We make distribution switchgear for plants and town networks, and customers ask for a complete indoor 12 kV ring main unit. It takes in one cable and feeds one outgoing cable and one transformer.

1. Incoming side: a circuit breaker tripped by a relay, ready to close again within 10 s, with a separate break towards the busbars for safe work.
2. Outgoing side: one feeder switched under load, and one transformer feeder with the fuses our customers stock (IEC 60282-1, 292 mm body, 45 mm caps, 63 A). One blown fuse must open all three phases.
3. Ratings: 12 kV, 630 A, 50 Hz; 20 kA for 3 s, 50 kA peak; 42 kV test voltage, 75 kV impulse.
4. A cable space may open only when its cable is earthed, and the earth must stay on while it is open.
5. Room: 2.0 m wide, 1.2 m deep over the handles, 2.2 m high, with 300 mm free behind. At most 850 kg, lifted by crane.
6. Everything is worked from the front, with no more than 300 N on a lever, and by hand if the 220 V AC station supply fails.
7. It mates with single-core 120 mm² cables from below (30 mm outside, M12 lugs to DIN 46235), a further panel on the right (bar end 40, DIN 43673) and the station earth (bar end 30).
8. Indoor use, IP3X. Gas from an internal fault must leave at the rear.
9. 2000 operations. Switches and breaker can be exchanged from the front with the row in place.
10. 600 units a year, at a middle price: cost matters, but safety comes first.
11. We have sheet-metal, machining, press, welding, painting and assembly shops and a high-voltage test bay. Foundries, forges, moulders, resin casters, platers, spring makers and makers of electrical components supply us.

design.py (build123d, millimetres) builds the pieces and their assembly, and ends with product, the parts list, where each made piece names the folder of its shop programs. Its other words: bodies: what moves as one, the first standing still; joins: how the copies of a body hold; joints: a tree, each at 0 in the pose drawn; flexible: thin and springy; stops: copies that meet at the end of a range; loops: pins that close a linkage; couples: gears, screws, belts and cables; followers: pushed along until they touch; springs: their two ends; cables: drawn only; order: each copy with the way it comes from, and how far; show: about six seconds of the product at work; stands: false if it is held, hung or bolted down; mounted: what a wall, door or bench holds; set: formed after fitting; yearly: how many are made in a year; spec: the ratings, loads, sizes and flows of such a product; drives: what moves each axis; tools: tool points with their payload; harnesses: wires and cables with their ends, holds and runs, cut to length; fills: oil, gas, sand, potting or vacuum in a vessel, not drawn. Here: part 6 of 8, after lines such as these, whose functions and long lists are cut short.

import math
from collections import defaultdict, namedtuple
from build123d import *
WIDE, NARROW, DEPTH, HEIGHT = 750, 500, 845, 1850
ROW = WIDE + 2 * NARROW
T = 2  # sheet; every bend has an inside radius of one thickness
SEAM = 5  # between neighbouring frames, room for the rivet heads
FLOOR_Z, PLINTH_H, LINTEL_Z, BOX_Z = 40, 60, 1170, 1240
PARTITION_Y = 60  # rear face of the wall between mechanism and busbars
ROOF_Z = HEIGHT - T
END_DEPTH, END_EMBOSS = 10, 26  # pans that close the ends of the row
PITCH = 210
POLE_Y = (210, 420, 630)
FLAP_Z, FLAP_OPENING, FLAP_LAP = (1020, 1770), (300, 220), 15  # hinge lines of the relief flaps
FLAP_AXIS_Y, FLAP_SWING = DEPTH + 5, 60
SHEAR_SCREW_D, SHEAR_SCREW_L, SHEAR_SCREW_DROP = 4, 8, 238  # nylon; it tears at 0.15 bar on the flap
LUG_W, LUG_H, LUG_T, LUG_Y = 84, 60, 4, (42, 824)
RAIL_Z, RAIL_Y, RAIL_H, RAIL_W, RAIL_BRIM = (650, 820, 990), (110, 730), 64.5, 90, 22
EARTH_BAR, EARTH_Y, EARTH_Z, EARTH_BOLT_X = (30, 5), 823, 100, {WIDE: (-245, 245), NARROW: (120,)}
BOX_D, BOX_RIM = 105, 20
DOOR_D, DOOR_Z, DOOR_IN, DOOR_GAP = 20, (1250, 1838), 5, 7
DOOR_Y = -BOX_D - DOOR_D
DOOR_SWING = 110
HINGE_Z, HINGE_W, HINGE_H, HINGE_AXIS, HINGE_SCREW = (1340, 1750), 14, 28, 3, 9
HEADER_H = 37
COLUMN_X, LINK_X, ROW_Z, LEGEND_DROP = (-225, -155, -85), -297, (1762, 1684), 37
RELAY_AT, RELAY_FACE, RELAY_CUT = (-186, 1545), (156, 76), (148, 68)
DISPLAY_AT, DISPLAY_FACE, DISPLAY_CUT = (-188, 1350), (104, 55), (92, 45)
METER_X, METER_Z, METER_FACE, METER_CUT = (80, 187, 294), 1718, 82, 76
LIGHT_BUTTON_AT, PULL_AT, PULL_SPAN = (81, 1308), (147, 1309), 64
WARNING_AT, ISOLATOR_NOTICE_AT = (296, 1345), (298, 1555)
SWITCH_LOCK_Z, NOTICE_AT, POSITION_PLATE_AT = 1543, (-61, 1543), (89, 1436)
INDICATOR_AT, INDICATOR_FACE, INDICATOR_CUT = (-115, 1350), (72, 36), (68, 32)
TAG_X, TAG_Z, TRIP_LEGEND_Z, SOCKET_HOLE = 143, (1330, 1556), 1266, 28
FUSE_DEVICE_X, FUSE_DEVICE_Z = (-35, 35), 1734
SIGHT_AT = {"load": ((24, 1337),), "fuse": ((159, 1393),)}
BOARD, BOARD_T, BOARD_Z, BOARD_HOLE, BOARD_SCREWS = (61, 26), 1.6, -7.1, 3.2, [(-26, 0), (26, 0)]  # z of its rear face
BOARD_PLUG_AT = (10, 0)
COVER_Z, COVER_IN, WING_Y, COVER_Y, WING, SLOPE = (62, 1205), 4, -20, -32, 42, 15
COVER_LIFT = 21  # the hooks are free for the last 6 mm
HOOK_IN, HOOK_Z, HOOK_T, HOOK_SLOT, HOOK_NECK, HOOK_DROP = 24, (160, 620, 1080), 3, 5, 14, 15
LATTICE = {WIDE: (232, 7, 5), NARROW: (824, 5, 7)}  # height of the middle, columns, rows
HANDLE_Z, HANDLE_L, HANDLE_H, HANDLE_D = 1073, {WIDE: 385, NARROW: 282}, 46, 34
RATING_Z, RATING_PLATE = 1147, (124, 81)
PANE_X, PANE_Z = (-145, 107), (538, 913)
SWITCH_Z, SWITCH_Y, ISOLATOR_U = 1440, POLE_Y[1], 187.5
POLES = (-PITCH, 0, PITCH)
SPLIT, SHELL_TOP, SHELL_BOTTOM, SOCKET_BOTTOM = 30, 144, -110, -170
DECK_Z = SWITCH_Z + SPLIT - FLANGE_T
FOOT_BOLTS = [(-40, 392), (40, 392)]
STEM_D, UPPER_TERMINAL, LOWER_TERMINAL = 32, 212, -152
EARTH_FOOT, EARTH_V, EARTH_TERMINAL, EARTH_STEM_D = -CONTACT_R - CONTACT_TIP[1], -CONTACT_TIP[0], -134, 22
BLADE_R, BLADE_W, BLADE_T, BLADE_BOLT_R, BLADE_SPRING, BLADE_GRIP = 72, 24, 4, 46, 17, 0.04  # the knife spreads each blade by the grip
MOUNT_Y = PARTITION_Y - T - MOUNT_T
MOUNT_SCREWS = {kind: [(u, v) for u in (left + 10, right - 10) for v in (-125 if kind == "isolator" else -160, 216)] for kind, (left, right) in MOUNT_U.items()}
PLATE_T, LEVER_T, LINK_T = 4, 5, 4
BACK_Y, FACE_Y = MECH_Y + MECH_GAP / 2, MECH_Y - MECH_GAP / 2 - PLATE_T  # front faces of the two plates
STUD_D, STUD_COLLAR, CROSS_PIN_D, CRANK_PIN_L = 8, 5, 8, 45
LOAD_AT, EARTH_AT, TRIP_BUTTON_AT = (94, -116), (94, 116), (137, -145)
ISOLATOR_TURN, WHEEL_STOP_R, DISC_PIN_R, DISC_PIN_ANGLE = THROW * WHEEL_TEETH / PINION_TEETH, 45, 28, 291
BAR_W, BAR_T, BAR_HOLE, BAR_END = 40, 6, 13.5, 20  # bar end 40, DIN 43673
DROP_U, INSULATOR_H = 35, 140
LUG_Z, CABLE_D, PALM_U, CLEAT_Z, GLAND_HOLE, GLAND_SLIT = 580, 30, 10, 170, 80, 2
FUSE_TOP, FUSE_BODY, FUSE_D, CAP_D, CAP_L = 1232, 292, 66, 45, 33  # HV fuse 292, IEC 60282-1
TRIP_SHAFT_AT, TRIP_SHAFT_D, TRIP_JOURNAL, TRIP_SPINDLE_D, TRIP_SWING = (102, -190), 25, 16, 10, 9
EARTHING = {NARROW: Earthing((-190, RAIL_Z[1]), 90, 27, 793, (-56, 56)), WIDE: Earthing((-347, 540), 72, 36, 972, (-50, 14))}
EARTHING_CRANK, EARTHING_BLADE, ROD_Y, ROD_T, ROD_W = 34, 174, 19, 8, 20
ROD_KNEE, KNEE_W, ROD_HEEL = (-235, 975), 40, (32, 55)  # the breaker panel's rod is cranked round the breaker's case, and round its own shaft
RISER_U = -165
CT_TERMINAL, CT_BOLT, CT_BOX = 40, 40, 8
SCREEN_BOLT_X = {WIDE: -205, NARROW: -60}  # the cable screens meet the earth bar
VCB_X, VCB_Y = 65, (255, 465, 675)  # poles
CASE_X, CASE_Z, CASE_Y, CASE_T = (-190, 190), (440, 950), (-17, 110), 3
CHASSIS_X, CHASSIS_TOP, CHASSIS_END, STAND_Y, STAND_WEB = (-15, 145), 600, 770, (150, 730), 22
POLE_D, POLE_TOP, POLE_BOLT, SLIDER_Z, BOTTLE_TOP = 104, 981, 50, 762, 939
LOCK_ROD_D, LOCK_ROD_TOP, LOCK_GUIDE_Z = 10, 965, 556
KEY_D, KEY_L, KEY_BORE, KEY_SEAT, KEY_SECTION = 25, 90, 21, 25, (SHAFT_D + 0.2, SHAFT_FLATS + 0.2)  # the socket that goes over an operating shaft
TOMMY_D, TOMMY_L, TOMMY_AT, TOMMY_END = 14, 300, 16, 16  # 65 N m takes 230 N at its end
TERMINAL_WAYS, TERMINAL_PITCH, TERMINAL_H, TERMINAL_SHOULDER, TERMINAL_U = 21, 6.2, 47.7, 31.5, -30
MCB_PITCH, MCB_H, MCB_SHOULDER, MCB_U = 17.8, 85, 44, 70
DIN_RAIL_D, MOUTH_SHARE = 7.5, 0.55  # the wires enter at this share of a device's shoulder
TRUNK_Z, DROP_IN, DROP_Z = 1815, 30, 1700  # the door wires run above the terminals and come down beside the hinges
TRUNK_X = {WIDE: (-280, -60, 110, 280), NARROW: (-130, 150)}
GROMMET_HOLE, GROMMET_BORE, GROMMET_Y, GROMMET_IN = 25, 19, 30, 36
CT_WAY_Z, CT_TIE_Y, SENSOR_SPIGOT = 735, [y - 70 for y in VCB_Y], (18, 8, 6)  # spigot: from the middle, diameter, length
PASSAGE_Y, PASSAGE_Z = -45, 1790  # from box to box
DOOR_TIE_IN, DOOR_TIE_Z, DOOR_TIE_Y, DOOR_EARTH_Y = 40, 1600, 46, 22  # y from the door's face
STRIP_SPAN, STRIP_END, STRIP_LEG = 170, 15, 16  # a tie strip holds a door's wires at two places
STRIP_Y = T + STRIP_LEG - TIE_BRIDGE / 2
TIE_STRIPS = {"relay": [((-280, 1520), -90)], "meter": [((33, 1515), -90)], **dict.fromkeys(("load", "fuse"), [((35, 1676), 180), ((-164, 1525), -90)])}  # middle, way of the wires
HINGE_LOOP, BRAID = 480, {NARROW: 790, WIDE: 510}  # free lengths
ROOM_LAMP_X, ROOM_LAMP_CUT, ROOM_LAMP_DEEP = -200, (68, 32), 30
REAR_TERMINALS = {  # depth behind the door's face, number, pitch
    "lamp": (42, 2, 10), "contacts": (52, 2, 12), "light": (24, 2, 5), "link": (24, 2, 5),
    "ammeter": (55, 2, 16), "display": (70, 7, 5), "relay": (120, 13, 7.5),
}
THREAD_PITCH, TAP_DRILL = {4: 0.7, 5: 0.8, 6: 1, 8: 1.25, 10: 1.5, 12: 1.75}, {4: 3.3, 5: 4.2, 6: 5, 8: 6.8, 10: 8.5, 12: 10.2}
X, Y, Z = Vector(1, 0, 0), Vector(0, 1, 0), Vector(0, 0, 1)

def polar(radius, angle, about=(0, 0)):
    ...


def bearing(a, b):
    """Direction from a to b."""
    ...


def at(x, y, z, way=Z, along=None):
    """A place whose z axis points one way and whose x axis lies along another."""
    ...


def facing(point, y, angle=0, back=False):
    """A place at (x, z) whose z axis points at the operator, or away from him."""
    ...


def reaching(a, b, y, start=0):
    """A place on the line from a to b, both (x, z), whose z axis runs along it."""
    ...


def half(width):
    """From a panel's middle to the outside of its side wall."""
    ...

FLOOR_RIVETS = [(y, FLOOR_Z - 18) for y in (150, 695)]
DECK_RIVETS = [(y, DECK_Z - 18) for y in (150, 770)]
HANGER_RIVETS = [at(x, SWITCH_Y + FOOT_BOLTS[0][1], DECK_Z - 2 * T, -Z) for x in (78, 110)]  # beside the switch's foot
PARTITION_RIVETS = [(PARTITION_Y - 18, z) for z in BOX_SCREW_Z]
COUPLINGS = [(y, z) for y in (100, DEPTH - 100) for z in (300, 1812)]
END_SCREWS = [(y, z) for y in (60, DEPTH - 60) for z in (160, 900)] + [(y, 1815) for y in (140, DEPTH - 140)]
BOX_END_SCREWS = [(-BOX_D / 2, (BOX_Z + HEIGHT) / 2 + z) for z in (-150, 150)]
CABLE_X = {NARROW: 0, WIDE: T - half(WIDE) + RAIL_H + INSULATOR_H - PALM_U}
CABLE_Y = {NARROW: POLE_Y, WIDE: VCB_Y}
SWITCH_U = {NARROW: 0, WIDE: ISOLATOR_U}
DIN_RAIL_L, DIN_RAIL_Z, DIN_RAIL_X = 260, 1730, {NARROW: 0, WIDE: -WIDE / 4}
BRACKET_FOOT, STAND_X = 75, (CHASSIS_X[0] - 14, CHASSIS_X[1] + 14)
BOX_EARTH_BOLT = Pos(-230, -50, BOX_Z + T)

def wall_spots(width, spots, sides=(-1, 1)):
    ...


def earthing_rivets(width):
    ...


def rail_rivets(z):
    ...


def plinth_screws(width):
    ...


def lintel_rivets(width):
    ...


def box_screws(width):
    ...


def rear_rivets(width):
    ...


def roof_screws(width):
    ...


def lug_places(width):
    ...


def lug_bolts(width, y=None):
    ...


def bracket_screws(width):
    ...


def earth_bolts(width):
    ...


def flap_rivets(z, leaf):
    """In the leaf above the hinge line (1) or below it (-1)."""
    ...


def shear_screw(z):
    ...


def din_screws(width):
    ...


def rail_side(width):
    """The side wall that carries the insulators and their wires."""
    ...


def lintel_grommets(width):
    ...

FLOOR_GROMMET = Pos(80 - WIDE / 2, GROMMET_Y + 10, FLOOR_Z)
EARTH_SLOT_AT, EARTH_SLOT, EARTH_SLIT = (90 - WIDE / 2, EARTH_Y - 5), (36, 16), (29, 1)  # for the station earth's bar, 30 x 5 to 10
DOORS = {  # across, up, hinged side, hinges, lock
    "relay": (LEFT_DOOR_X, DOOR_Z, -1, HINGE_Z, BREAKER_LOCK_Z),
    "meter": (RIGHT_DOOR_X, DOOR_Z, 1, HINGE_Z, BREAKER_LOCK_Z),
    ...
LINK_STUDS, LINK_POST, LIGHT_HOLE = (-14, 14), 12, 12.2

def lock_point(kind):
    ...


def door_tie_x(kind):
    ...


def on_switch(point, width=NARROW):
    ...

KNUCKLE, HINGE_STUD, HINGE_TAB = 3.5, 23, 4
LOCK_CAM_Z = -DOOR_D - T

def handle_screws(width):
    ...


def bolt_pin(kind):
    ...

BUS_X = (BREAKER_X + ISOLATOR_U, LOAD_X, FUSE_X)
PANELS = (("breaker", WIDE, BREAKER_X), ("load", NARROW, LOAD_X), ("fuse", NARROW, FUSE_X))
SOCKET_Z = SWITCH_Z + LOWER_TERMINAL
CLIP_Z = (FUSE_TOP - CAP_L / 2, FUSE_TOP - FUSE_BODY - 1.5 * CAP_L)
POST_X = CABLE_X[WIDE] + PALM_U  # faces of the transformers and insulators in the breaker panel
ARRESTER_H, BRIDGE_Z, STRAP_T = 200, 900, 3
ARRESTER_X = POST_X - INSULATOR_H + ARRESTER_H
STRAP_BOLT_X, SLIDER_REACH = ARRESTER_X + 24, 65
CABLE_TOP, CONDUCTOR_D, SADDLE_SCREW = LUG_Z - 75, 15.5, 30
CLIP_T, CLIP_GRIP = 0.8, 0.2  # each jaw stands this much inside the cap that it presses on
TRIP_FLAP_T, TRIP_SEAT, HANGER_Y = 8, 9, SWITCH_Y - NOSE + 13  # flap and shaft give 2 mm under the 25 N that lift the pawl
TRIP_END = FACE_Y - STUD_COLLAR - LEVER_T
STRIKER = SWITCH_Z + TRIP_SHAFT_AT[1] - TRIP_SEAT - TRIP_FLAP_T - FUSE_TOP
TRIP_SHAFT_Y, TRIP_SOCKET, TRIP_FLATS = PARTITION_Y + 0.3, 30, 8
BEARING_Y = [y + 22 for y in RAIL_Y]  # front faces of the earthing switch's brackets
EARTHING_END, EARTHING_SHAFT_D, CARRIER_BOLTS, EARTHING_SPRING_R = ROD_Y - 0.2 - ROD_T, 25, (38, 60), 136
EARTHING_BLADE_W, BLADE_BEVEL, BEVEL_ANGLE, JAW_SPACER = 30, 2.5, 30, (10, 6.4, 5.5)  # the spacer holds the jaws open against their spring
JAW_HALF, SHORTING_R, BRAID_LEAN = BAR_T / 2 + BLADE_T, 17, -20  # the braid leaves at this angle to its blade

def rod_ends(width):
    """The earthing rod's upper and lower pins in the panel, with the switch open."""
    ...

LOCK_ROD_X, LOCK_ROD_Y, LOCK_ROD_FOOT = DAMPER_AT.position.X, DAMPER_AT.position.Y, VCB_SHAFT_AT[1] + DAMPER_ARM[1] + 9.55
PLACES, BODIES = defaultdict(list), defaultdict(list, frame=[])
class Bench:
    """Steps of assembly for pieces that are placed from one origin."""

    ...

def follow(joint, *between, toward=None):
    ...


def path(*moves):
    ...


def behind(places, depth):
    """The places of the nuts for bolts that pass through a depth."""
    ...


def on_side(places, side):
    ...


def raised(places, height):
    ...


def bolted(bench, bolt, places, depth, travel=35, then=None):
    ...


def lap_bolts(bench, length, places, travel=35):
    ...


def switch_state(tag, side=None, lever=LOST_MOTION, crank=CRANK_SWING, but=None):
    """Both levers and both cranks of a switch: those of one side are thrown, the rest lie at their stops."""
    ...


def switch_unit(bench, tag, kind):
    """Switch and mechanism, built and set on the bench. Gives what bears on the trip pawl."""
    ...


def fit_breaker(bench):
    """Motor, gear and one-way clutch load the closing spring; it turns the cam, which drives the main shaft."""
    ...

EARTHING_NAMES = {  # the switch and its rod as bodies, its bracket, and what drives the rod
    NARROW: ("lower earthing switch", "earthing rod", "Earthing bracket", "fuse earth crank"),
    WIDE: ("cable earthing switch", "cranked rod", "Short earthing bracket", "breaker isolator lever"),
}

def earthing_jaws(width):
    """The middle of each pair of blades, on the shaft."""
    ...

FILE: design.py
def fit_earthing_switch(bench, width):
    """The earthing switch on the cable side of the fuses or the breaker, on the left wall. Gives its two brackets."""
    (body, _, bracket, _), axis, brackets = EARTHING_NAMES[width], EARTHING[width].axis, []
    unit, angle = bench.aside(body), bearing(axis, rod_ends(width)[1])
    shaft = unit.put("Earthing shaft", facing(axis, EARTHING_END, angle, back=True))
    middles = earthing_jaws(width)
    for place in raised(middles, -BAR_T / 2):
        unit.put("Blade carrier", place, Y, 560, weld=shaft)
    unit.fasten("Earthing blade", raised(middles, BAR_T / 2))
    unit.put("Jaw spacer", [place * Pos(EARTHING_SPRING_R, 0, BAR_T / 2 - JAW_SPACER[2]) for place in middles], Y, 20)
    unit.fasten("Tapped earthing blade", behind(middles, BAR_T / 2))
    unit.fasten("Bolt M8x16", [place * Pos(CARRIER_BOLTS[1], 0, JAW_HALF) for place in middles])
    unit.put("Shorting link", raised(middles[1:], PITCH / 2), middles[0].y_axis.direction, 40)
    roots, linked = [place * Pos(CARRIER_BOLTS[0], 0) for place in middles], JAW_HALF + EARTH_BAR[1]
    unit.fasten("Washer bolt M8x35", raised(roots[:1], JAW_HALF) + raised(roots[1:], linked), 40)
    unit.fasten("Nut M8", behind(roots[:2], linked) + behind(roots[2:], JAW_HALF))  # the last one holds the braid
    seats = [place * Pos(EARTHING_SPRING_R, 0, JAW_HALF) for place in middles]
    unit.fasten("Blade spring", seats)
    unit.fasten("Blade screw", raised(seats, BLADE_SPRING), 40)  # with thread lock
    for k, (y, way) in enumerate(zip(RAIL_Y, (-Y, Y))):
        end = bench.aside()
        brackets.append(end.put(bracket, Pos(T - half(width), y, axis[1])))
        end.put("Shaft bush", facing(axis, BEARING_Y[k] + T * (1 - k), back=not k), -way, 10, press=brackets[k])
        unit.fit(f"{bracket.lower()} {k + 1}", end, way, 160)
    unit.put("Earthing crank", facing(axis, EARTHING_END + ROD_T, angle), -Y, 15, press=shaft)
    bench.fit(body, unit, X, 60)
    bench.joint(body, "hinge", facing(axis, BEARING_Y[0]))
    return brackets


def fit_earthing_rod(bench, width):
    """It comes up through the lintel and is hung on its upper pin; the lower pin goes in from behind."""
    (switch, rod, _, driver), (top, low) = EARTHING_NAMES[width], rod_ends(width)
    if width == WIDE:
        swing = 10
        down = Vector(*polar(200, bearing(top, ROD_KNEE) + swing))
        how = {"turn": {"at": bench.point(facing(top, ROD_Y)), "axis": list(-Y), "angle": swing}, **path(Y * 13, Vector(down.X, 0, down.Y), -Z * 80, -Y * 80)}
        bench.put("Cranked earthing rod", facing(top, ROD_Y + ROD_T), body=rod, how=how)
    else:
        how = path(Y * 13, reaching(top, low, 0).z_axis.direction * 200, -Z * 230, X * 60)
        bench.put("Earthing rod", facing(top, ROD_Y, bearing(top, low), back=True), body=rod, how=how)
    bench.clip(9, facing(top, ROD_Y + ROD_T + 0.2, back=True), driver)
    bench.put("Rod pin", facing(low, ROD_Y + ROD_T + 0.2), body=switch, how=path(Y * 25, X * 80, -Y * 80))
    bench.clip(9, facing(low, EARTHING_END, 180), switch)
    bench.joint(rod, "hinge", facing(top, ROD_Y + ROD_T / 2), on=driver)
    bench.loop(rod, switch, facing(low, ROD_Y + ROD_T / 2))


def fit_rail(bench, tag, width, level):
    """A rail with the insulators, transformers or arresters that stand on it. Gives the rail."""
    way = X if width == WIDE else -X
    rail = bench.aside().moved(Pos(-way.X * (half(width) - T), CABLE_Y[width][1], RAIL_Z[level]))
    hat = rail.put("Breaker panel rail" if width == WIDE else "Switch panel rail", Pos())
    piece = ("Sensing insulator", "Current transformer", "Surge arrester")[level if width == WIDE else 0]
    feet = [at(way.X * RAIL_H, y, 0, way) for y in POLES]
    rail.put(piece, feet, way, 20)
    rail.fasten("Bolt M12x25", behind([foot * Pos(x, 0) for foot in feet for x in ((-CT_BOLT, CT_BOLT) if piece == "Current transformer" else (0,))], T), 80)
    bench.fit(f"{tag} rail {level + 1}", rail, X, 60)
    return hat


def fit_frame(bench, tag, width):
    """Side walls, floor, deck and partition, riveted square. Gives the two walls."""
    size, walls = "Wide" if width == WIDE else "Narrow", [bench.put("Left wall", Pos(-half(width), 0))]
    kind = "Fuse" if tag == "fuse" else size
    floor = bench.put(f"{size} floor", Pos(0, 0, FLOOR_Z), X, 60)
    deck = bench.put(f"{size} deck", Pos(0, 0, DECK_Z), X, 60)
    lintel = bench.put(f"{kind} lintel", Pos(0, 0, BOX_Z), X, 60)
    partition = bench.put(f"{kind} partition", Pos(0, PARTITION_Y, SWITCH_Z), X, 60)
    bench.fasten("Clinch nut", behind(lug_bolts(width, LUG_Y[0]), LUG_T + 2 * T), press=partition)
    bench.fasten("Clinch nut", behind([Pos(SWITCH_U[width] + u, SWITCH_Y + y, DECK_Z) for u, y in FOOT_BOLTS], T), press=deck)
    seams = {floor: wall_spots(width, FLOOR_RIVETS), deck: wall_spots(width, DECK_RIVETS), partition: wall_spots(width, PARTITION_RIVETS), lintel: lintel_rivets(width)}
    for level in range(len(RAIL_Z)) if width == WIDE else [1]:
        seams[fit_rail(bench, tag, width, level)] = wall_spots(width, rail_rivets(RAIL_Z[level]), [rail_side(width)])
    if tag != "load":
        for bracket, y in zip(fit_earthing_switch(bench, width), RAIL_Y):
            seams[bracket] = wall_spots(width, [spot for spot in earthing_rivets(width) if spot[0] == y], [-1])
    walls.append(bench.put("Right wall", Pos(half(width), 0), X, 60))
    for side, wall in zip((-1, 1), walls):
        for sheet, places in seams.items():
            bench.rivet(on_side(places, side), wall, sheet)
    if width == WIDE:
        table = bench.aside()
        runway = table.put("Breaker runway", Pos(VCB_X, sum(STAND_Y) / 2, CASE_Z[0]))
        stands = [table.put("Breaker stand", at(VCB_X, y, FLOOR_Z, Z, X * side), Y * side, 20, weld=runway) for y, side in zip(STAND_Y, (-1, 1))]
        bench.fit("breaker table", table, Z, 60)
        for y, stand in zip(STAND_Y, stands):
            bench.rivet([Pos(x, y, FLOOR_Z + T) for x in STAND_X], stand, floor)
    bench.put("Grommet", lintel_grommets(width), Z, 15, snap=lintel)
    if width == WIDE:
        bench.put("Grommet", FLOOR_GROMMET, Z, 15, snap=floor)
        bench.put("Slot seal", Pos(*EARTH_SLOT_AT, FLOOR_Z), Z, 15, glue=floor)
        bench.put("Room lamp", at(ROOM_LAMP_X, GROMMET_Y, BOX_Z, -Z), -Z, 40, snap=lintel)
    return walls


def fit_striker_trip(bench, trip):
    """The shaft that carries a striker's blow to the trip pawl. Gives the shaft."""
    body, axis = "fuse trip shaft", on_switch(TRIP_SHAFT_AT)
    group = bench.aside(body)
    shaft = group.put("Trip shaft", facing(axis, TRIP_SHAFT_Y, back=True))
    spindle = group.put("Trip spindle", facing(axis, TRIP_END, back=True), -Y, 35, glue=shaft)
    bench.fit(body, group, Y, 950)
    hanger = bench.put("Trip hanger", Pos(0, HANGER_Y, DECK_Z - T), how=path(Y * 7.5, -Z * 40, Y * 80))
    bench.rivet(HANGER_RIVETS, hanger, "Narrow deck-2")
    trip.append(bench.put("Trip finger", facing(axis, TRIP_END + LEVER_T), -Y, 10, body, press=spindle))
    return shaft


def fit_fuses(bench, shaft):
    flap = bench.put("Trip flap", Pos(0, SWITCH_Y, FUSE_TOP + STRIKER), -Z, 60, "fuse trip shaft", glue=shaft)
    clips = [Pos(0, y, z) for y in POLE_Y for z in CLIP_Z]
    names = bench.put("Fuse clip", clips, -X, 60)
    bench.fasten("Bolt M8x16", [place * at(DROP_U - CLIP_T, 0, 0, -X) for place in clips], 90)
    for k, y in enumerate(POLE_Y):
        fuse = bench.aside().moved(Pos(0, y, FUSE_TOP - CAP_L - FUSE_BODY))
        tube = fuse.put("Fuse body", Pos())
        striker = fuse.also("Fuse striker cap", Pos(0, 0, FUSE_BODY), glue=tube, clamp=names[2 * k])
        fuse.also("Fuse cap", at(0, 0, 0, -Z), glue=tube, clamp=names[2 * k + 1])
        bench.fit(f"fuse {k + 1}", fuse, -X, 90)
    bench.joint("fuse trip shaft", "hinge", facing(on_switch(TRIP_SHAFT_AT), PARTITION_Y), Y, [0, TRIP_SWING], stops=[(flap, striker)], holds_by="load")


def fit_feeder_bars(bench, tag):
    sockets = [at(0, y, SOCKET_Z - BAR_T, -Z) for y in POLE_Y]
    if tag == "load":
        bench.put("Dropper", [Pos(0, y, LUG_Z) for y in POLE_Y], -Z, 50)
        lap_bolts(bench, 25, sockets + [at(DROP_U, y, RAIL_Z[1], -X) for y in POLE_Y], 60)
        return
    bench.put("Upper fuse bar", [Pos(0, y, SOCKET_Z) for y in POLE_Y], -Z, 50)
    lap_bolts(bench, 25, sockets, 60)
    bench.put("Lower fuse bar", [Pos(0, y, LUG_Z) for y in POLE_Y], how=path(-Y * 80, -X * 80))
    bench.put("Earthing tongue", [at(DROP_U, y, RAIL_Z[1], Y) for y in POLE_Y], -X, 50)
    lap_bolts(bench, 30, [at(DROP_U - BAR_T, y, RAIL_Z[1], -X) for y in POLE_Y], 100)


def fit_breaker_bars(bench):
    face, outside = VCB_X - SLIDER_REACH, POST_X + BAR_T
    slant = bearing((VCB_X, VCB_Y[0]), (ISOLATOR_U, POLE_Y[0]))
    bench.put("Upper breaker link", [Pos(VCB_X, y, POLE_TOP) * Rot(0, 0, slant) for y in VCB_Y], -Z, 50)
    lap_bolts(bench, 25, [at(ISOLATOR_U, y, SOCKET_Z - BAR_T, -Z) for y in POLE_Y], 60)
    bench.put("Cable bar", [at(POST_X, y, LUG_Z, X, Z) for y in VCB_Y], X, 40)
    bench.put("Lower breaker link", [Pos(face, y, SLIDER_Z) for y in VCB_Y], X, 40)
    lap_bolts(bench, 25, [at(outside, y, z, X) for y in VCB_Y for z in (RAIL_Z[0], RAIL_Z[1] - CT_TERMINAL, RAIL_Z[1] + CT_TERMINAL)])
    bench.put("Arrester strap", [Pos(ARRESTER_X, y, RAIL_Z[2]) for y in VCB_Y], X, 40)
    bench.fasten("Bolt M8x16", [at(ARRESTER_X + STRAP_T, y, RAIL_Z[2], X) for y in VCB_Y])
    bench.fasten("Bolt M8x16", [Pos(STRAP_BOLT_X, y, BRIDGE_Z + BAR_T / 2 + STRAP_T) for y in VCB_Y])
    lock = Pos(LOCK_ROD_X, LOCK_ROD_Y, LOCK_ROD_TOP)
    bench.put("Interlock bolt", lock, -Z, 220, "interlock")
    breaker = bench.aside()
    fit_breaker(breaker)
    bench.fit("vacuum breaker", breaker, -Y, DEPTH)
    bench.fasten("Bolt M6x12", raised([lock], LINK_T), body="interlock")
    for y in STAND_Y:
        bolted(bench, "Bolt M8x20", [Pos(x, y, CASE_Z[0] + CASE_T) for x in STAND_X], CASE_T + T)
    lap_bolts(bench, 25, [Pos(VCB_X, y, POLE_TOP + BAR_T) for y in VCB_Y] + [at(face - BAR_T, y, SLIDER_Z, -X) for y in VCB_Y])


def stand_cables(bench, tag, width):
    for k, y in enumerate(CABLE_Y[width]):
        cable = bench.aside().moved(Pos(CABLE_X[width], y))
        cable.put("Cable lug", Pos(0, 0, LUG_Z), Z, 40, crimp=cable.put("Cable tail", Pos()))
        bench.fit(f"{tag} cable {k + 1}", cable, -Z, LUG_Z)
    bench.put("Cable cone", [Pos(CABLE_X[width], y, FLOOR_Z) for y in CABLE_Y[width]], how=path(Z * 15, -X * 70))
    bench.put("Cable bracket", Pos(CABLE_X[width], CABLE_Y[width][1], FLOOR_Z), -Y, DEPTH)
    bench.fasten("Frame screw", bracket_screws(width))


def connect_cables(bench, width):
    axes = [Pos(CABLE_X[width], y) for y in CABLE_Y[width]]
    bolts = [axis * at(PALM_U - BAR_T, 0, LUG_Z, -X) for axis in axes]
    bench.fasten("Washer bolt M12x30", bolts, 85, then=-Z * 200)
    bench.fasten("Nut M12", behind(bolts, 2 * BAR_T))
    bench.put("Cable saddle", raised(axes, CLEAT_Z), -X, 50)
    bench.fasten("Frame screw", [axis * at(CABLE_D / 2 - T, y, CLEAT_Z, -X) for axis in axes for y in (-SADDLE_SCREW, SADDLE_SCREW)])


def fit_control_box(bench, tag, width, neighbours):
    """Gives its two sides."""
    size, middle, box = "Wide" if width == WIDE else "Narrow", (BOX_Z + HEIGHT) / 2, bench.aside()
    bottom = box.put(f"{size} box bottom", Pos(0, 0, BOX_Z))
    sides = box.put("Box side", [Pos(-half(width), 0, middle), Pos(half(width), 0, middle) * Rot(0, 180, 0)], Z, 30, weld=bottom)
    top = box.put(f"{size} box top", Pos(0, 0, HEIGHT), Z, 30, weld=sides)
    if width == WIDE:
        box.put("Mullion", Pos(0, -BOX_D, middle), -Y, 30, weld=[bottom, top])
        bolted(box, "Bolt M8x16", [BOX_EARTH_BOLT], T)
    else:
        box.put("Door rest", facing((-178, DOOR_Z[0] - 4), -BOX_D), -Y, 20, glue=bottom)
    bench.fit(f"{tag} control box", box, -Y, 150)
    for screw in box_screws(width):
        bench.fasten("Frame screw", [screw], then=X * math.copysign(25, -screw.position.X))
    rail = bench.aside().moved(Pos(DIN_RAIL_X[width], PARTITION_Y - T, DIN_RAIL_Z))
    hat = rail.put("DIN rail", facing((0, 0), 0))
    rail.put("Terminal row", facing((TERMINAL_U, 0), -DIN_RAIL_D), -Y, 20, snap=hat)
    if tag != "load":
        rail.put("Miniature circuit breaker", facing((MCB_U, 0), -DIN_RAIL_D), -Y, 20, snap=hat)
    bench.fit(f"{tag} terminals", rail, -Y, 200)
    bench.fasten("Frame screw", din_screws(width))
    if width == WIDE:
        stow_levers(bench, bottom)
    if neighbours:
        bench.put("Box grommet", at(T - half(width), PASSAGE_Y, PASSAGE_Z, X), X, 20, snap=neighbours[-1][1])  # its lip springs out in the box before
    return sides


def stow_levers(bench, bottom):
    """They lie loose on the bottom of the box, one behind each door."""
    lean, out = math.degrees(math.asin((KEY_D - TOMMY_D) / 2 / (TOMMY_L - TOMMY_END))), path(Z * BOX_RIM, -Y * 150)
    lever, place = bench.aside(), facing((-320, BOX_Z + T + KEY_D / 2), -8 - KEY_L, -lean, back=True)
    socket = lever.put("Lever socket", place, rests=bottom)
    lever.put("Lever bar", place * at(-TOMMY_END, 0, TOMMY_AT, X), place.x_axis.direction, 40, weld=socket)
    bench.fit("operating lever", lever, **out)
    bench.put("Charging handle", Pos(ISOLATOR_U, -70, BOX_Z + T), how=out, rests=bottom)


def fit_lamp(door, colour, point):
    door.put(f"{colour} lamp", facing(point, 0), -Y, 50)
    door.put("Lamp nut", facing(point, T, back=True), Y, 50)


def fit_control(door, tag, piece, point):
    """A 22 mm push button or selector with its contact block."""
    name = f"{tag} {piece.lower()}"
    door.put("Selector bezel" if piece == "Selector knob" else "Button bezel", facing(point, 0), -Y, 30)
    door.also(piece, facing(point, 0), name)
    door.put("Contact block", facing(point, T, back=True), Y, 30)
    if piece == "Selector knob":
        door.joint(name, "hinge", facing(point, -6), span=[-45, 45], on=door.body)
    else:
        door.joint(name, "slide", facing(point, -8), Y, [0, 4], door.body)


def fit_indicator(door, tag, leaf):
    unit, face = door.aside(), facing(INDICATOR_AT, 0)
    unit.put("Indicator case", face, snap=leaf)
    unit.put("Indicator board", face * Pos(0, 0, BOARD_Z), Y, 40)
    unit.fasten("Board screw", behind([face * Pos(*point) for point in BOARD_SCREWS], -BOARD_Z), 30)
    door.fit(f"{tag} voltage indicator", unit, -Y, 50)


def dress_door(door, kind, leaf):
    """Instruments and plates; y = 0 is the door's face."""
    def stick(piece, *points):
        door.put(piece, [facing(point, 0) for point in points], -Y, 10, glue=leaf)

    if kind == "breaker":
        door.put("Breaker door pane", facing((sum(PANE_X) / 2, sum(PANE_Z) / 2), T, back=True), Y, 30, glue=leaf)
        return
    stick("Long header strip" if kind in ("load", "fuse") else "Short header strip", (sum(DOORS[kind][0]) / 2, DOOR_Z[1] - 1 - HEADER_H / 2))
    if kind == "relay":
        for colour, piece, x in zip(("Amber", "Red", "Green"), ("Selector knob", "Green button", "Red button"), COLUMN_X):
            fit_lamp(door, colour, (x, ROW_Z[0]))
            fit_control(door, kind, piece, (x, ROW_Z[1]))
        door.put("Trip link", [facing((LINK_X, z), 0) for z in ROW_Z], -Y, 20)
        door.fasten("Nut M5", [facing((LINK_X, z + stud), T, back=True) for z in ROW_Z for stud in LINK_STUDS])
        stick("Legend plate", *[(x, z - LEGEND_DROP) for x in (LINK_X, *COLUMN_X) for z in ROW_Z])
        door.also("Relay screen", facing(RELAY_AT, -6), glue=door.put("Protection relay", facing(RELAY_AT, 0), -Y, 130, snap=leaf))
        door.put("Voltage display", facing(DISPLAY_AT, 0), -Y, 80, snap=leaf)
    elif kind == "meter":
        for x in METER_X:
            door.also("Ammeter dial", facing((x, METER_Z), -5), glue=door.put("Ammeter", facing((x, METER_Z), 0), -Y, 60, snap=leaf))
        door.put("Light button", facing(LIGHT_BUTTON_AT, 0), -Y, 30)
        door.put("Light button nut", facing(LIGHT_BUTTON_AT, T, back=True), Y, 30)
        door.put("Pull handle", facing(PULL_AT, 0), -Y, 10)
        door.fasten("Screw M5x10", [facing((PULL_AT[0] + side * PULL_SPAN / 2, PULL_AT[1]), T, back=True) for side in (-1, 1)])
        stick("Instruction plate", ISOLATOR_NOTICE_AT)
        stick("Warning plate", WARNING_AT)
    else:
        fit_indicator(door, kind, leaf)
        stick("Switch instruction plate", NOTICE_AT)
        stick("Position plate", POSITION_PLATE_AT)
        stick("Load tag", (TAG_X, TAG_Z[0]))
        stick("Earth tag", (TAG_X, TAG_Z[1]))
        stick("Legend plate", (TRIP_BUTTON_AT[0], TRIP_LEGEND_Z))
        door.put("Sight pane", [facing(point, T, back=True) for point in SIGHT_AT[kind]], Y, 30, glue=leaf)
        if kind == "fuse":
            fit_lamp(door, "Red", (FUSE_DEVICE_X[0], FUSE_DEVICE_Z))
            fit_control(door, kind, "Red button", (FUSE_DEVICE_X[1], FUSE_DEVICE_Z))
            stick("Legend plate", *[(x, FUSE_DEVICE_Z - LEGEND_DROP) for x in FUSE_DEVICE_X])

def fit_door(bench, kind, face, jamb):
    """A door with its lock and two hinges, which are screwed to the jamb from behind."""
    x, _, side, hinges, _ = DOORS[kind]
    body, lock, turn = f"{kind} door", f"{kind} door lock", 180 * (side > 0)
    door = bench.aside(body).moved(Pos(0, face))
    leaf = door.put(f"{kind.capitalize()} door", facing((sum(x) / 2, sum(DOORS[kind][1]) / 2), 0))
    if kind != "breaker":
        bracket = Pos(door_tie_x(kind), T, DOOR_TIE_Z) * Rot(0, turn, 0)
        door.put("Tie bracket", bracket, Y, 30, weld=leaf)
        door.put("Tie strip", [facing(point, T, way) for point, way in TIE_STRIPS[kind]], Y, 30, weld=leaf)
        door.fasten("Screw M5x10", [bracket * at(0, DOOR_EARTH_Y - T, 0, X)])
    pins = [facing((x[side > 0], z), HINGE_AXIS, turn) for z in hinges]
    studs = behind([pin * Pos(HINGE_STUD, 0, HINGE_AXIS) for pin in pins], 0)
    door.put("Clinch stud", studs, -Y, 20, press=leaf)
    leaves, lugs = zip(*[(door.put("Hinge leaf", pin, Y, 30), door.also("Hinge lug", pin, bench.body)) for pin in pins])
    door.fasten("Nut M5", raised(studs, T + HINGE_TAB))
    dress_door(door, kind, leaf)
    place = facing(lock_point(kind), 0, turn)
    housing = door.put("Lock housing", place, -Y, 30)
    knob = door.also("Lock knob", place, lock)
    door.put("Lock ring nut", place * Pos(0, 0, -T - 4), Y, 30)
    bench.fit(body, door, -Y, 150)
    ajar = dict.fromkeys(door.fitted(), [0, -200, 0])  # the cam goes on while the door is held off its jamb
    bench.put("Lock cam", Pos(0, face) * place * Pos(0, 0, LOCK_CAM_Z - 3), body=lock, how={**path(X * side * 15, -Y * 50), "aside": ajar}, press=knob)
    bench.fasten("Screw M5x10", behind([Pos(0, face) * pin * Pos(HINGE_SCREW, 0, HINGE_AXIS - DOOR_D) for pin in pins], T), 12)
    door.joint(body, "hinge", pins[0], Z * side, [0, DOOR_SWING], bench.body, [(leaf, jamb), (leaves[1], lugs[1])], after={lock: 90})
    door.joint(lock, "hinge", place, span=[0, 90], on=body, holds_by=[housing, knob])


def fit_cover(bench, tag, width, earthed):
    """It hangs on six hooks, and its cap holds the bolt down: lifted, it comes away to the front."""
    body, size, foot = f"{tag} cover", "Wide" if width == WIDE else "Narrow", Pos(0, 0, COVER_Z[0])
    cover = bench.aside(body)
    sheet = cover.put(f"{size} cable cover", foot)
    _, cap = cover.put(f"{size} cover cap", [foot, Pos(0, 0, COVER_Z[1] - T)], Y, 40, weld=sheet)
    cover.put("Hook strip", [at(side * (width / 2 - HOOK_IN) - HOOK_T / 2, 0, 0, X) for side in (-1, 1)], Y, 30, weld=sheet)
    cover.put("Lattice pane", facing((0, LATTICE[width][0]), COVER_Y + T, 90 * (width == WIDE), back=True), Y, 40, glue=sheet)
    cover.put(f"{size} cover handle", facing((0, HANDLE_Z), COVER_Y), -Y, 10)
    cover.fasten("Handle screw", handle_screws(width))
    cover.put("Rating plate", facing((0, RATING_Z), COVER_Y), -Y, 10, glue=sheet)
    bench.joint(body, "slide", foot, Z, [0, COVER_LIFT], after=earthed, holds_by="hand")
    follow(f"{body} bolt", BODIES[f"{body} bolt"][0], cap, toward=1)
    if width == WIDE:
        fit_door(cover, "breaker", COVER_Y - DOOR_D, sheet)
    return cover


def fit_rear(bench, tag, width, walls):
    size, rear = "Wide" if width == WIDE else "Narrow", bench.aside()
    wall = rear.put(f"{size} rear wall", Pos(0, DEPTH))
    rear.fasten("Clinch nut", behind(lug_bolts(width, LUG_Y[1]), LUG_T + 2 * T), press=wall)
    for room, z in zip(("cable", "busbar"), FLAP_Z):
        body, place = f"{tag} {room} flap", Pos(0, DEPTH, z)
        flap = rear.put("Relief flap", place, Y, 20, body)
        fixed, moving = rear.put("Flap hinge wall leaf", place, Y, 20), rear.also("Flap hinge flap leaf", place, body)
        rear.rivet(flap_rivets(z, 1), fixed, wall)
        rear.rivet(flap_rivets(z, -1), moving, flap, body)
        screw, pitch = f"{body} screw", THREAD_PITCH[SHEAR_SCREW_D]
        out = 360 * math.ceil((SHEAR_SCREW_L - T) / pitch)
        rear.fasten("Shear screw", [shear_screw(z)], body=screw)
        rear.joint(screw, "screw", shear_screw(z), span=[0, out], pitch=pitch, comes_out=True)
        rear.joint(body, "hinge", Pos(0, FLAP_AXIS_Y, z), X, [0, FLAP_SWING], stops=[(flap, wall)], after={screw: out}, holds_by="load")
    bench.put("Earth bar spacer", raised(earth_bolts(width), EARTH_Y + EARTH_BAR[1] - DEPTH), Y, 20)
    bench.fit(f"{tag} rear wall", rear, Y, 60)
    for side, post in zip((-1, 1), walls):
        bench.rivet(on_side(rear_rivets(width), side), wall, post)
    bolted(bench, "Bolt M8x30", earth_bolts(width), DEPTH - EARTH_Y)


def fit_row():
    """Gives the order of assembly, and the side walls that are anchored to the floor."""
    row, walls, jambs = Bench(), {}, {}
    panels = [(tag, width, row.moved(Pos(x, 0))) for tag, width, x in PANELS]
    for k, (tag, width, panel) in enumerate(panels):
        frame, seam = panel.aside(), wall_spots(width, COUPLINGS, [-1])
        walls[tag] = fit_frame(frame, tag, width)
        if k:
            panel.put("Coupling spacer", seam, X, 20)
        panel.fit(f"{tag} frame", frame, X if k else None, 50)
        if k:
            bolted(panel, "Bolt M8x20", raised(seam, SEAM + T), SEAM + 2 * T, 75, X * 30)
    row.put("Earth bar", facing((0, EARTH_Z), EARTH_Y + EARTH_BAR[1]), X, ROW)

    for tag, width, panel in panels:
        kind, axis = "isolator" if width == WIDE else "switch", panel.moved(Pos(SWITCH_U[width], 0, SWITCH_Z))
        unit = axis.aside()
        trip = switch_unit(unit, tag, kind)
        axis.fit(f"{tag} {kind} unit", unit, -Y, DEPTH)
        for u, v in MOUNT_SCREWS[kind]:
            axis.fasten("Frame screw", [facing((u, v), MOUNT_Y)])
        if tag == "fuse":
            trip_shaft = fit_striker_trip(panel, trip)
        axis.fasten("Washer bolt M8x35", [Pos(u, SWITCH_Y + y, SPLIT) for u, y in FOOT_BOLTS], 40)
        axis.put("Earth comb", at(EARTH_TERMINAL, SWITCH_Y, EARTH_V, Y), -Z, 60)
        axis.fasten("Washer bolt M8x16", [at(EARTH_TERMINAL - EARTH_BAR[1], y, EARTH_V, -X) for y in POLE_Y], then=-Z * 40)
        riser = SWITCH_U[width] + RISER_U
        panel.put("Earth riser", facing((riser, EARTH_Z), EARTH_Y + 2 * EARTH_BAR[1], 90), Y, 30)
        bolted(panel, "Bolt M8x20", [facing((riser, z), EARTH_Y + 2 * EARTH_BAR[1], back=True) for z in (EARTH_Z, SWITCH_Z + EARTH_V)], 2 * EARTH_BAR[1], then=Vector(30, 0, -35))
        panel.fasten("Bolt M8x16", [facing((SCREEN_BOLT_X[width], EARTH_Z), EARTH_Y)])
        if tag != "load":
            fit_earthing_rod(panel, width)
        stand_cables(panel, tag, width)
        if width == WIDE:
            fit_breaker_bars(panel)
        else:
            fit_feeder_bars(panel, tag)
            if tag == "fuse":
                fit_fuses(panel, trip_shaft)
            follow(f"{tag} trip pawl", *trip, toward=-1)
        connect_cables(panel, width)
        panel.put(f"{'Wide' if width == WIDE else 'Narrow'} plinth", Pos(0, -T), -Y, 30)
        panel.fasten("Frame screw", plinth_screws(width))
        fit_rear(panel, tag, width, walls[tag])

    for phase, y in zip("ABC", POLE_Y):
        row.put(f"Busbar {phase}", Pos(BUS_X[0], y, SWITCH_Z + UPPER_TERMINAL), X, ROW - BUS_X[0] + 40)
    lap_bolts(row, 25, [Pos(x, y, SWITCH_Z + UPPER_TERMINAL + BAR_T) for x in BUS_X for y in POLE_Y])

    for tag, width, panel in panels:
        panel.put(f"{'Wide' if width == WIDE else 'Narrow'} roof", Pos(0, 0, ROOF_Z), Z, 20)
        panel.fasten("Frame screw", roof_screws(width))
        panel.put("Lifting lug", lug_places(width), Z, 20)
        panel.fasten("Bolt M8x20", lug_bolts(width), 30)
        earthed = {f"{tag} isolator lever": -ISOLATOR_TURN} if width == WIDE else switch_state(tag, "earth", lever=0)
        panel.fit(f"{tag} cover", fit_cover(panel, tag, width, earthed), **path(Z * (COVER_LIFT + HOOK_DROP) / 2, -Y * 150))
        bolt = f"{tag} cover bolt"
        panel.put("Grooved pin", facing(on_switch(bolt_pin("isolator" if width == WIDE else "switch"), width), BACK_Y - STUD_COLLAR), -Y, 30, bolt, press=BODIES[bolt][0])
        jambs[tag] = fit_control_box(panel, tag, width, list(jambs.values()))
    for x, way in ((SEAM / 2 - END_DEPTH, X), (ROW - SEAM / 2 + END_DEPTH, -X)):
        for piece, middle, screws in (("End cover", (DEPTH / 2, HEIGHT / 2), END_SCREWS), ("Box end cover", (-BOX_D / 2, (BOX_Z + HEIGHT) / 2), BOX_END_SCREWS)):
            row.put(piece, at(x, *middle, way, Y * way.X), -way, 20)
            row.fasten("Frame screw", [at(x + way.X * (END_DEPTH - T), y, z, -way) for y, z in screws])
    for (tag, _, panel), kinds in zip(panels, (("relay", "meter"), ("load",), ("fuse",))):
        for kind in kinds:
            fit_door(panel, kind, DOOR_Y, jambs[tag][DOORS[kind][2] > 0])
    return row.steps, [wall for pair in walls.values() for wall in pair]


# ---- Wiring

NETS = {  # wire, and amps without end; the coils draw for a tenth of a second
    "L0": ("2.5 mm2 flex brown", 6), "N0": ("2.5 mm2 flex blue", 6), "PE": ("2.5 mm2 flex green-yellow", 0),  # station supply, looped through the row
    "L": ("1 mm2 flex brown", 2), "N": ("1 mm2 flex blue", 2),  # behind a panel's miniature circuit breaker
    **{net: ("2.5 mm2 flex black", 5) for net in ("IA", "IB", "IC", "IA2", "IB2", "IC2", "IN")},  # transformer, relay, ammeter, star point
    "UA": ("1 mm2 flex 600 V brown", 0), "UB": ("1 mm2 flex 600 V black", 0), "UC": ("1 mm2 flex 600 V grey", 0),  # sensing insulators
    **{net: ("1 mm2 flex red", 1) for net in ("CHARGE", "MOTOR", "READY", "CLOSE", "CLOSE2", "CLOSE0", "TRIP", "TRIP2", "TRIP0", "ON", "OFF", "LIGHT")},
    **{net: ("1 mm2 flex red", 1) for net in ("CLOSE1", "CLOSE3", "CLOSE4", "HOLD", "FREE", "DEAD")},  # interlocks
}
SUPPLY_WAYS, CONTROL_WAYS = "L0 N0 PE IA IB IC IN UA UB UC", "PE.bond CHARGE READY CLOSE TRIP ON OFF LIGHT DEAD L N"
WAYS = f"{SUPPLY_WAYS} {CONTROL_WAYS}".split()  # of each terminal row, from the left; PE and the star point are earth terminals, which grip the rail
BOARD_EARTH = "1 mm2 flex green-yellow"  # the return of an indicator's few microamps
PLUG_PINS = "PE.bond CHARGE READY CLOSE1 TRIP ON OFF FREE L N"
FREE_LENGTHS = {  # from each end or hold to the next, in the order in which the runs are dressed
    "Breaker wiring": (80, 40, 64, 70, 60, 105, 156, 156, 275, 113, 94, 108, 126, 92, 97, 58, 53, 50),
    "Supply and measuring wiring": (68, 68, 101, 165, 45, 165, 45, 210, 268, 210, 59, 59, 303, 168, 300, 370, 310, 226, 270, 111),
    "Breaker lead": (377, 160, 110, 63, 95, 38, 150, 208, 62, 104, 48, 51, 250),
    "Breaker panel cable screens": (331, 127, 127, 210, 133),
    "Load panel cable screens": (331, 127, 127, 210, 165),
    "Load panel sensing wires": (268, 210, 59, 59, 170, 230, 212, 270, 300),
    "Fuse panel cable screens": (331, 127, 127, 210, 165),
    "Fuse panel sensing wires": (268, 210, 59, 59, 170, 230, 212, 270, 300),
    "Fuse trip wiring": (69, 61, 154, 65, 232, 180, 56),
    "Door and supply wiring": (
        25, 63, 75, 58, 170, 170, 68, 61, 68, 61, 68, 61, 84, 84, 156, 45, 46, 102, 72, 70, 70, 278, 101, 170, 203, 61, 60, 47, 156, 45, 46, 66, 66,
        109, 150, 107, 144, 170, 198, 62, 63, 155, 318, 160, 45, 46, 105, 170, 168, 170, 169, 61, 64, 62, 63, 75, 80, 322, 160, 45, 46, 105, 170, 168,
        170, 169, 130, 156, 60, 60, 47,
    ),
}
HARNESSES = []


class Loom:
    """A harness, placed from the panel that it is in. Each end lists the nets on its pins, and a net is wired from end to end in that order.

    A net's name may go on after a full stop, to tell separate wires of it apart; a dash is a free pin.
    """

    def __init__(self, name, tag, **more):
        self.plan, self.reached, self.counts = {"name": name, **more, "ends": {}, "holds": {}, "runs": [], "wires": []}, {}, defaultdict(int)
        self.lengths = iter(FREE_LENGTHS.get(name, ()))
        self.enter(tag)
        HARNESSES.append(self.plan)

    def enter(self, tag):
        self.tag, self.width, self.shift = next((name, width, X * x) for name, width, x in PANELS if name == tag)

    def point(self, point):
        return [round(v, 2) for v in self.shift + point]

    def copy(self, piece, point):
        """The copy of a piece that stands nearest."""
        distances = [(place.position - self.shift - point).length for place in PLACES[piece]]
        return f"{piece}-{distances.index(min(distances)) + 1}"

    def add(self, kind, name, point, **entry):
        name = f"{self.tag} {name}"
        self.counts[name] += 1
        name += f" {self.counts[name]}" * (kind == "holds" or self.counts[name] > 1)
        self.plan[kind][name] = {"at": self.point(point), **{key: [round(v, 4) for v in value] if isinstance(value, Vector) else value for key, value in entry.items()}}
        return name

    def end(self, name, piece, place, nets, pitch=0, by="ferrule", wire=None, **rating):
        """The wires leave along the place's z axis, and the pins stand along its x axis; a ring's stud points that way."""
        nets, out, row = nets.split(), place.z_axis.direction, place.x_axis.direction
        pins = {str(k + 1): place.position + row * pitch * (k - (len(nets) - 1) / 2) for k, net in enumerate(nets) if net != "-"}
        spread = {"pins": {pin: self.point(point) for pin, point in pins.items()}} if pitch else {}
        owner = {"on": self.copy(piece, place.position)} if piece else {}
        return self.connect(self.add("ends", name, sum(pins.values(), Vector()) / len(pins), by=by, out=out, row=row, **owner, **spread, **rating), nets, wire)

    def plug(self, name, piece, point, ref, nets):
        """A connector of a made board."""
        self.plan["ends"][f"{self.tag} {name}"] = {"board": self.copy(piece, point), "ref": ref}
        return self.connect(f"{self.tag} {name}", nets.split())

    def connect(self, end, nets, wire=None):
        for pin, chain in enumerate(nets, 1):
            net, panel = chain.partition(".")[0], "" if chain in WAYS[:3] else f"{self.tag} "
            if chain != "-" and panel + chain in self.reached:
                start, name, size = self.reached[panel + chain], net if net == "PE" else panel + net, wire or NETS[net][0]
                if "board" in self.plan["ends"][start.rpartition(".")[0]]:
                    name, size = (net, BOARD_EARTH) if net == "PE" else (f"{net}>{name}", size)
                self.plan["wires"].append([name, start, f"{end}.{pin}", size, NETS[net][1]])
            self.reached[panel + chain] = f"{end}.{pin}"
        return end

    def tie(self, piece, point, along):
        return self.add("holds", "tie", point, tie=self.copy(piece, point), along=along)

    def on_strip(self, strip, r):
        """The way along a strip in a door: a point before it, its two ties, and a point behind it."""
        line = facing(strip[0], DOOR_Y + STRIP_Y, strip[1]) * Pos(0, -r)
        before, *ties, behind = [(line * Pos(u, 0)).position for u in (-STRIP_SPAN / 2 - 2 * STRIP_END, -STRIP_SPAN / 2, STRIP_SPAN / 2, STRIP_SPAN / 2 + 2 * STRIP_END)]
        return [before, *[self.tie("Tie strip", point, line.x_axis.direction) for point in ties], behind]

    def fork(self, point, along):
        return self.add("holds", "fork", point, along=along)

    def run(self, *stations, **more):
        """Wires dressed by hand along ends, holds and the points between them."""
        via, corners = [stations[0]], []
        for station in stations[1:]:
            if isinstance(station, str):
                via += [next(self.lengths), *corners, station]
                corners = []
            else:
                corners.append(self.point(station))
        self.plan["runs"].append({"via": via, "dressed": True, **more})

    def slack(self, start, length, *stations, **more):
        """A free loop."""
        self.plan["runs"].append({"via": [start, length, *[self.point(point) for point in stations[:-1]], stations[-1]], **more})

    def terminals(self, side, nets):
        """Ways of the terminal row, on its upper (1) or lower side."""
        place = at(DIN_RAIL_X[self.width] + TERMINAL_U, RAIL_FACE - MOUTH_SHARE * TERMINAL_SHOULDER, DIN_RAIL_Z + side * TERMINAL_H / 2, Z * side)
        name = f"terminals {nets.split()[0].replace('.', ' ')} {'above' if side > 0 else 'below'}"
        return self.end(name, "Terminal row", place, " ".join(way if way in nets.split() else "-" for way in WAYS), TERMINAL_PITCH)

    def protection(self, side):
        place = at(DIN_RAIL_X[self.width] + MCB_U, RAIL_FACE - MOUTH_SHARE * MCB_SHOULDER, DIN_RAIL_Z + side * MCB_H / 2, Z * side)
        return self.end("MCB in" if side > 0 else "MCB out", "Miniature circuit breaker", place, "L0 N0" if side > 0 else "L N", MCB_PITCH)

    def device(self, piece, kind, point, nets):
        """The rear terminals of something in a door."""
        deep, _, pitch = REAR_TERMINALS[kind]
        return self.end(piece.lower(), piece, at(*on_door(point, deep), Y), nets, pitch)

    def on_partition(self, x, z, along, r=6):
        piece = "Fuse partition" if self.tag == "fuse" else "Wide partition" if self.width == WIDE else "Narrow partition"
        return self.tie(piece, (x, PARTITION_Y - T - r, z), along)

    def on_wall(self, y, z, along, r=5):
        side = rail_side(self.width)
        return self.tie("Left wall" if side < 0 else "Right wall", (side * (half(self.width) - T - r), y, z), along)


RAIL_FACE = PARTITION_Y - T - DIN_RAIL_D


def on_door(point, deep):
    return point[0], DOOR_Y + deep, point[1]


def wire_hinge(loom, kind, trunk, r):
    """From the trunk down beside the hinge, and in a hanging loop to the door. Gives the fork above the door's bracket."""
    side = DOORS[kind][2]
    drop, bracket = side * (loom.width / 2 - DROP_IN), door_tie_x(kind)
    x, y = bracket - side * r, PARTITION_Y - T - r
    fixed, moving = loom.on_partition(drop, DROP_Z, Z, r), loom.tie("Tie bracket", on_door((x, DOOR_TIE_Z), DOOR_TIE_Y), Z)
    loom.run(trunk, (drop - side * 12, y, TRUNK_Z - 14), fixed)
    loom.slack(fixed, HINGE_LOOP, (drop, y - 8, DOOR_TIE_Z - 60), (x, -20, DOOR_TIE_Z - 145), on_door((x, DOOR_TIE_Z - 70), DOOR_TIE_Y), moving, cover="spiral")
    fork = loom.fork(on_door((x, DOOR_TIE_Z + 45), DOOR_TIE_Y), Z)
    loom.run(moving, fork, loom.end("door earth", "Screw M5x10", at(*on_door((bracket, DOOR_TIE_Z), DOOR_EARTH_Y), Z, -X * side), "PE.bond", by="ring M5"))
    return fork


def wire_relay_door(loom, trunk):
    deep, z = 85, sum(ROW_Z) / 2
    columns = [
        (COLUMN_X[2], ("Green lamp", "lamp", "OFF N"), ("Contact block", "contacts", "L TRIP")),
        (COLUMN_X[1], ("Red lamp", "lamp", "ON N"), ("Contact block", "contacts", "L CLOSE")),
        (COLUMN_X[0], ("Amber lamp", "lamp", "READY N"), ("Contact block", "contacts", "L CHARGE")),
        (LINK_X, ("Trip link", "link", "TRIP0 TRIP"), ("Trip link", "link", "CLOSE0 CLOSE")),
    ]
    forks = []
    for x, *pair in columns:
        forks.insert(0, loom.fork(on_door((x - 20, z), deep), X))
        for row, (piece, kind, nets) in zip(ROW_Z, pair):
            loom.run(forks[0], on_door((x, (z + row) / 2), deep - 3), loom.device(piece, kind, (x, row), nets))
    display = loom.device("Voltage display", "display", DISPLAY_AT, "UA UB UC PE.bond L N DEAD")
    relay = loom.device("Protection relay", "relay", RELAY_AT, "IA IA2 IB IB2 IC IC2 PE.bond L N TRIP0 CLOSE0 ON OFF")
    fork = wire_hinge(loom, "relay", trunk, 9)
    loom.run(fork, on_door((-345, z - 25), deep - 15), *forks)
    x = RELAY_AT[0] - RELAY_FACE[0] / 2 - 20
    loom.run(fork, on_door((x - 15, 1665), 110), on_door((x + 30, 1620), 155), on_door((RELAY_AT[0], RELAY_AT[1] + 20), 160), relay)
    loom.run(fork, on_door((x - 15, 1665), 40), *loom.on_strip(*TIE_STRIPS["relay"], 5), on_door((x + 20, 1375), 60), on_door((DISPLAY_AT[0] - 30, DISPLAY_AT[1]), 110), display)


def wire_meter_door(loom, trunk):
    deep, z = 90, METER_Z - 45
    fork = wire_hinge(loom, "meter", trunk, 6)
    forks = [loom.fork(on_door((x + 12, z), deep), X) for x in METER_X[:2]] + [fork]
    for phase, x, start in zip("ABC", METER_X, forks):
        loom.run(start, on_door((x, METER_Z - 15), deep - 2), loom.device("Ammeter", "ammeter", (x, METER_Z), f"I{phase}2 IN"))
    x = 30
    ties = loom.on_strip(*TIE_STRIPS["meter"], 3)
    light = loom.device("Light button", "light", LIGHT_BUTTON_AT, "L LIGHT")
    loom.run(fork, on_door((METER_X[2], z), deep - 15), forks[1], forks[0], on_door((x + 20, z - 5), 45), *ties, on_door((x, LIGHT_BUTTON_AT[1]), 20), on_door((x + 25, LIGHT_BUTTON_AT[1]), 55), light)


def wire_switch_door(loom, trunk):
    r, ((_, level), _), ((side, _), _) = 4.5, *TIE_STRIPS[loom.tag]
    x, z, plug = side - r, level + r, Vector(INDICATOR_AT) + BOARD_PLUG_AT
    indicator = loom.plug("voltage indicator", "Indicator board", on_door(INDICATOR_AT, 0), "J1", "UA UB UC PE.bond")
    fork = wire_hinge(loom, loom.tag, trunk, 5)
    across, down = [loom.on_strip(strip, r) for strip in TIE_STRIPS[loom.tag]]
    loom.run(fork, on_door((175, z - 5), 24), *across, on_door((x + 12, z - 12), STRIP_Y), *down, on_door((x, 1385), 30), on_door((plug.X - 25, plug.Y), 68), indicator)
    if loom.tag == "fuse":
        for start, lead, u, device in zip(across[2:0:-1], (-35, 5), FUSE_DEVICE_X, (("Red lamp", "lamp", "ON N"), ("Contact block", "contacts", "ON TRIP"))):
            loom.run(start, on_door((u + lead, z + 5), 50), on_door((u, FUSE_DEVICE_Z - 20), 78), loom.device(*device[:2], (u, FUSE_DEVICE_Z), device[2]))


def wire_doors():
    """From the upper side of the terminals to the doors, and the supply from box to box."""
    loom, trunk = Loom("Door and supply wiring", "breaker"), None
    for tag, width, _ in PANELS:
        loom.enter(tag)
        last, trunk = trunk, [loom.on_partition(x, TRUNK_Z, X, 8 if width == WIDE else 6) for x in TRUNK_X[width]]
        taps = (TERMINAL_U - 38, TERMINAL_U + 25, MCB_U)[: 2 if tag == "load" else 3]
        forks = [loom.fork((DIN_RAIL_X[width] + u, RAIL_FACE, TRUNK_Z), X) for u in taps]
        loom.run(trunk[0], *forks, *trunk[1:], cover="ties")
        if last:
            passage = ((-60, 5, TRUNK_Z - 8), (-25, PASSAGE_Y, PASSAGE_Z), (25, PASSAGE_Y, PASSAGE_Z), (70, 5, TRUNK_Z - 8))
            loom.run(last[-1], *[(x - width / 2, y, z) for x, y, z in passage], trunk[0], cover="sleeve")
        (wire_relay_door if width == WIDE else wire_switch_door)(loom, trunk[0 if width == WIDE else -1])
        loom.run(forks[0], loom.terminals(1, SUPPLY_WAYS if width == WIDE else "L0 N0 PE UA UB UC"))
        loom.run(forks[1], loom.terminals(1, {"breaker": CONTROL_WAYS, "load": "PE.bond", "fuse": "PE.bond TRIP ON N"}[tag]))
        if tag != "load":
            loom.run(forks[2], loom.protection(1))
        if width == WIDE:
            wire_meter_door(loom, trunk[-1])


def wire_sensors(loom, z):
    """The sensing wires run forward inside the earthed rail. Gives the last fork, and the point at which they leave it."""
    side = rail_side(loom.width)
    wall, poles = side * (half(loom.width) - T), [y - SENSOR_SPIGOT[0] for y in CABLE_Y[loom.width]]
    leads = [loom.end(f"sensor {phase}", "Sensing insulator", at(wall - side * (RAIL_H - SENSOR_SPIGOT[2]), y, z, X * side), f"U{phase}", by="screw") for phase, y in zip("ABC", poles)]
    forks = [loom.fork((wall - side * 25, y - 45, z), Y) for y in poles[:2]]
    loom.run(leads[2], (wall - side * 25, poles[2] - 45, z), *forks[::-1])
    for lead, fork in zip(leads, forks):
        loom.run(lead, fork)
    return forks[0], (wall - side * 12, GROMMET_Y + 25, z + 8)
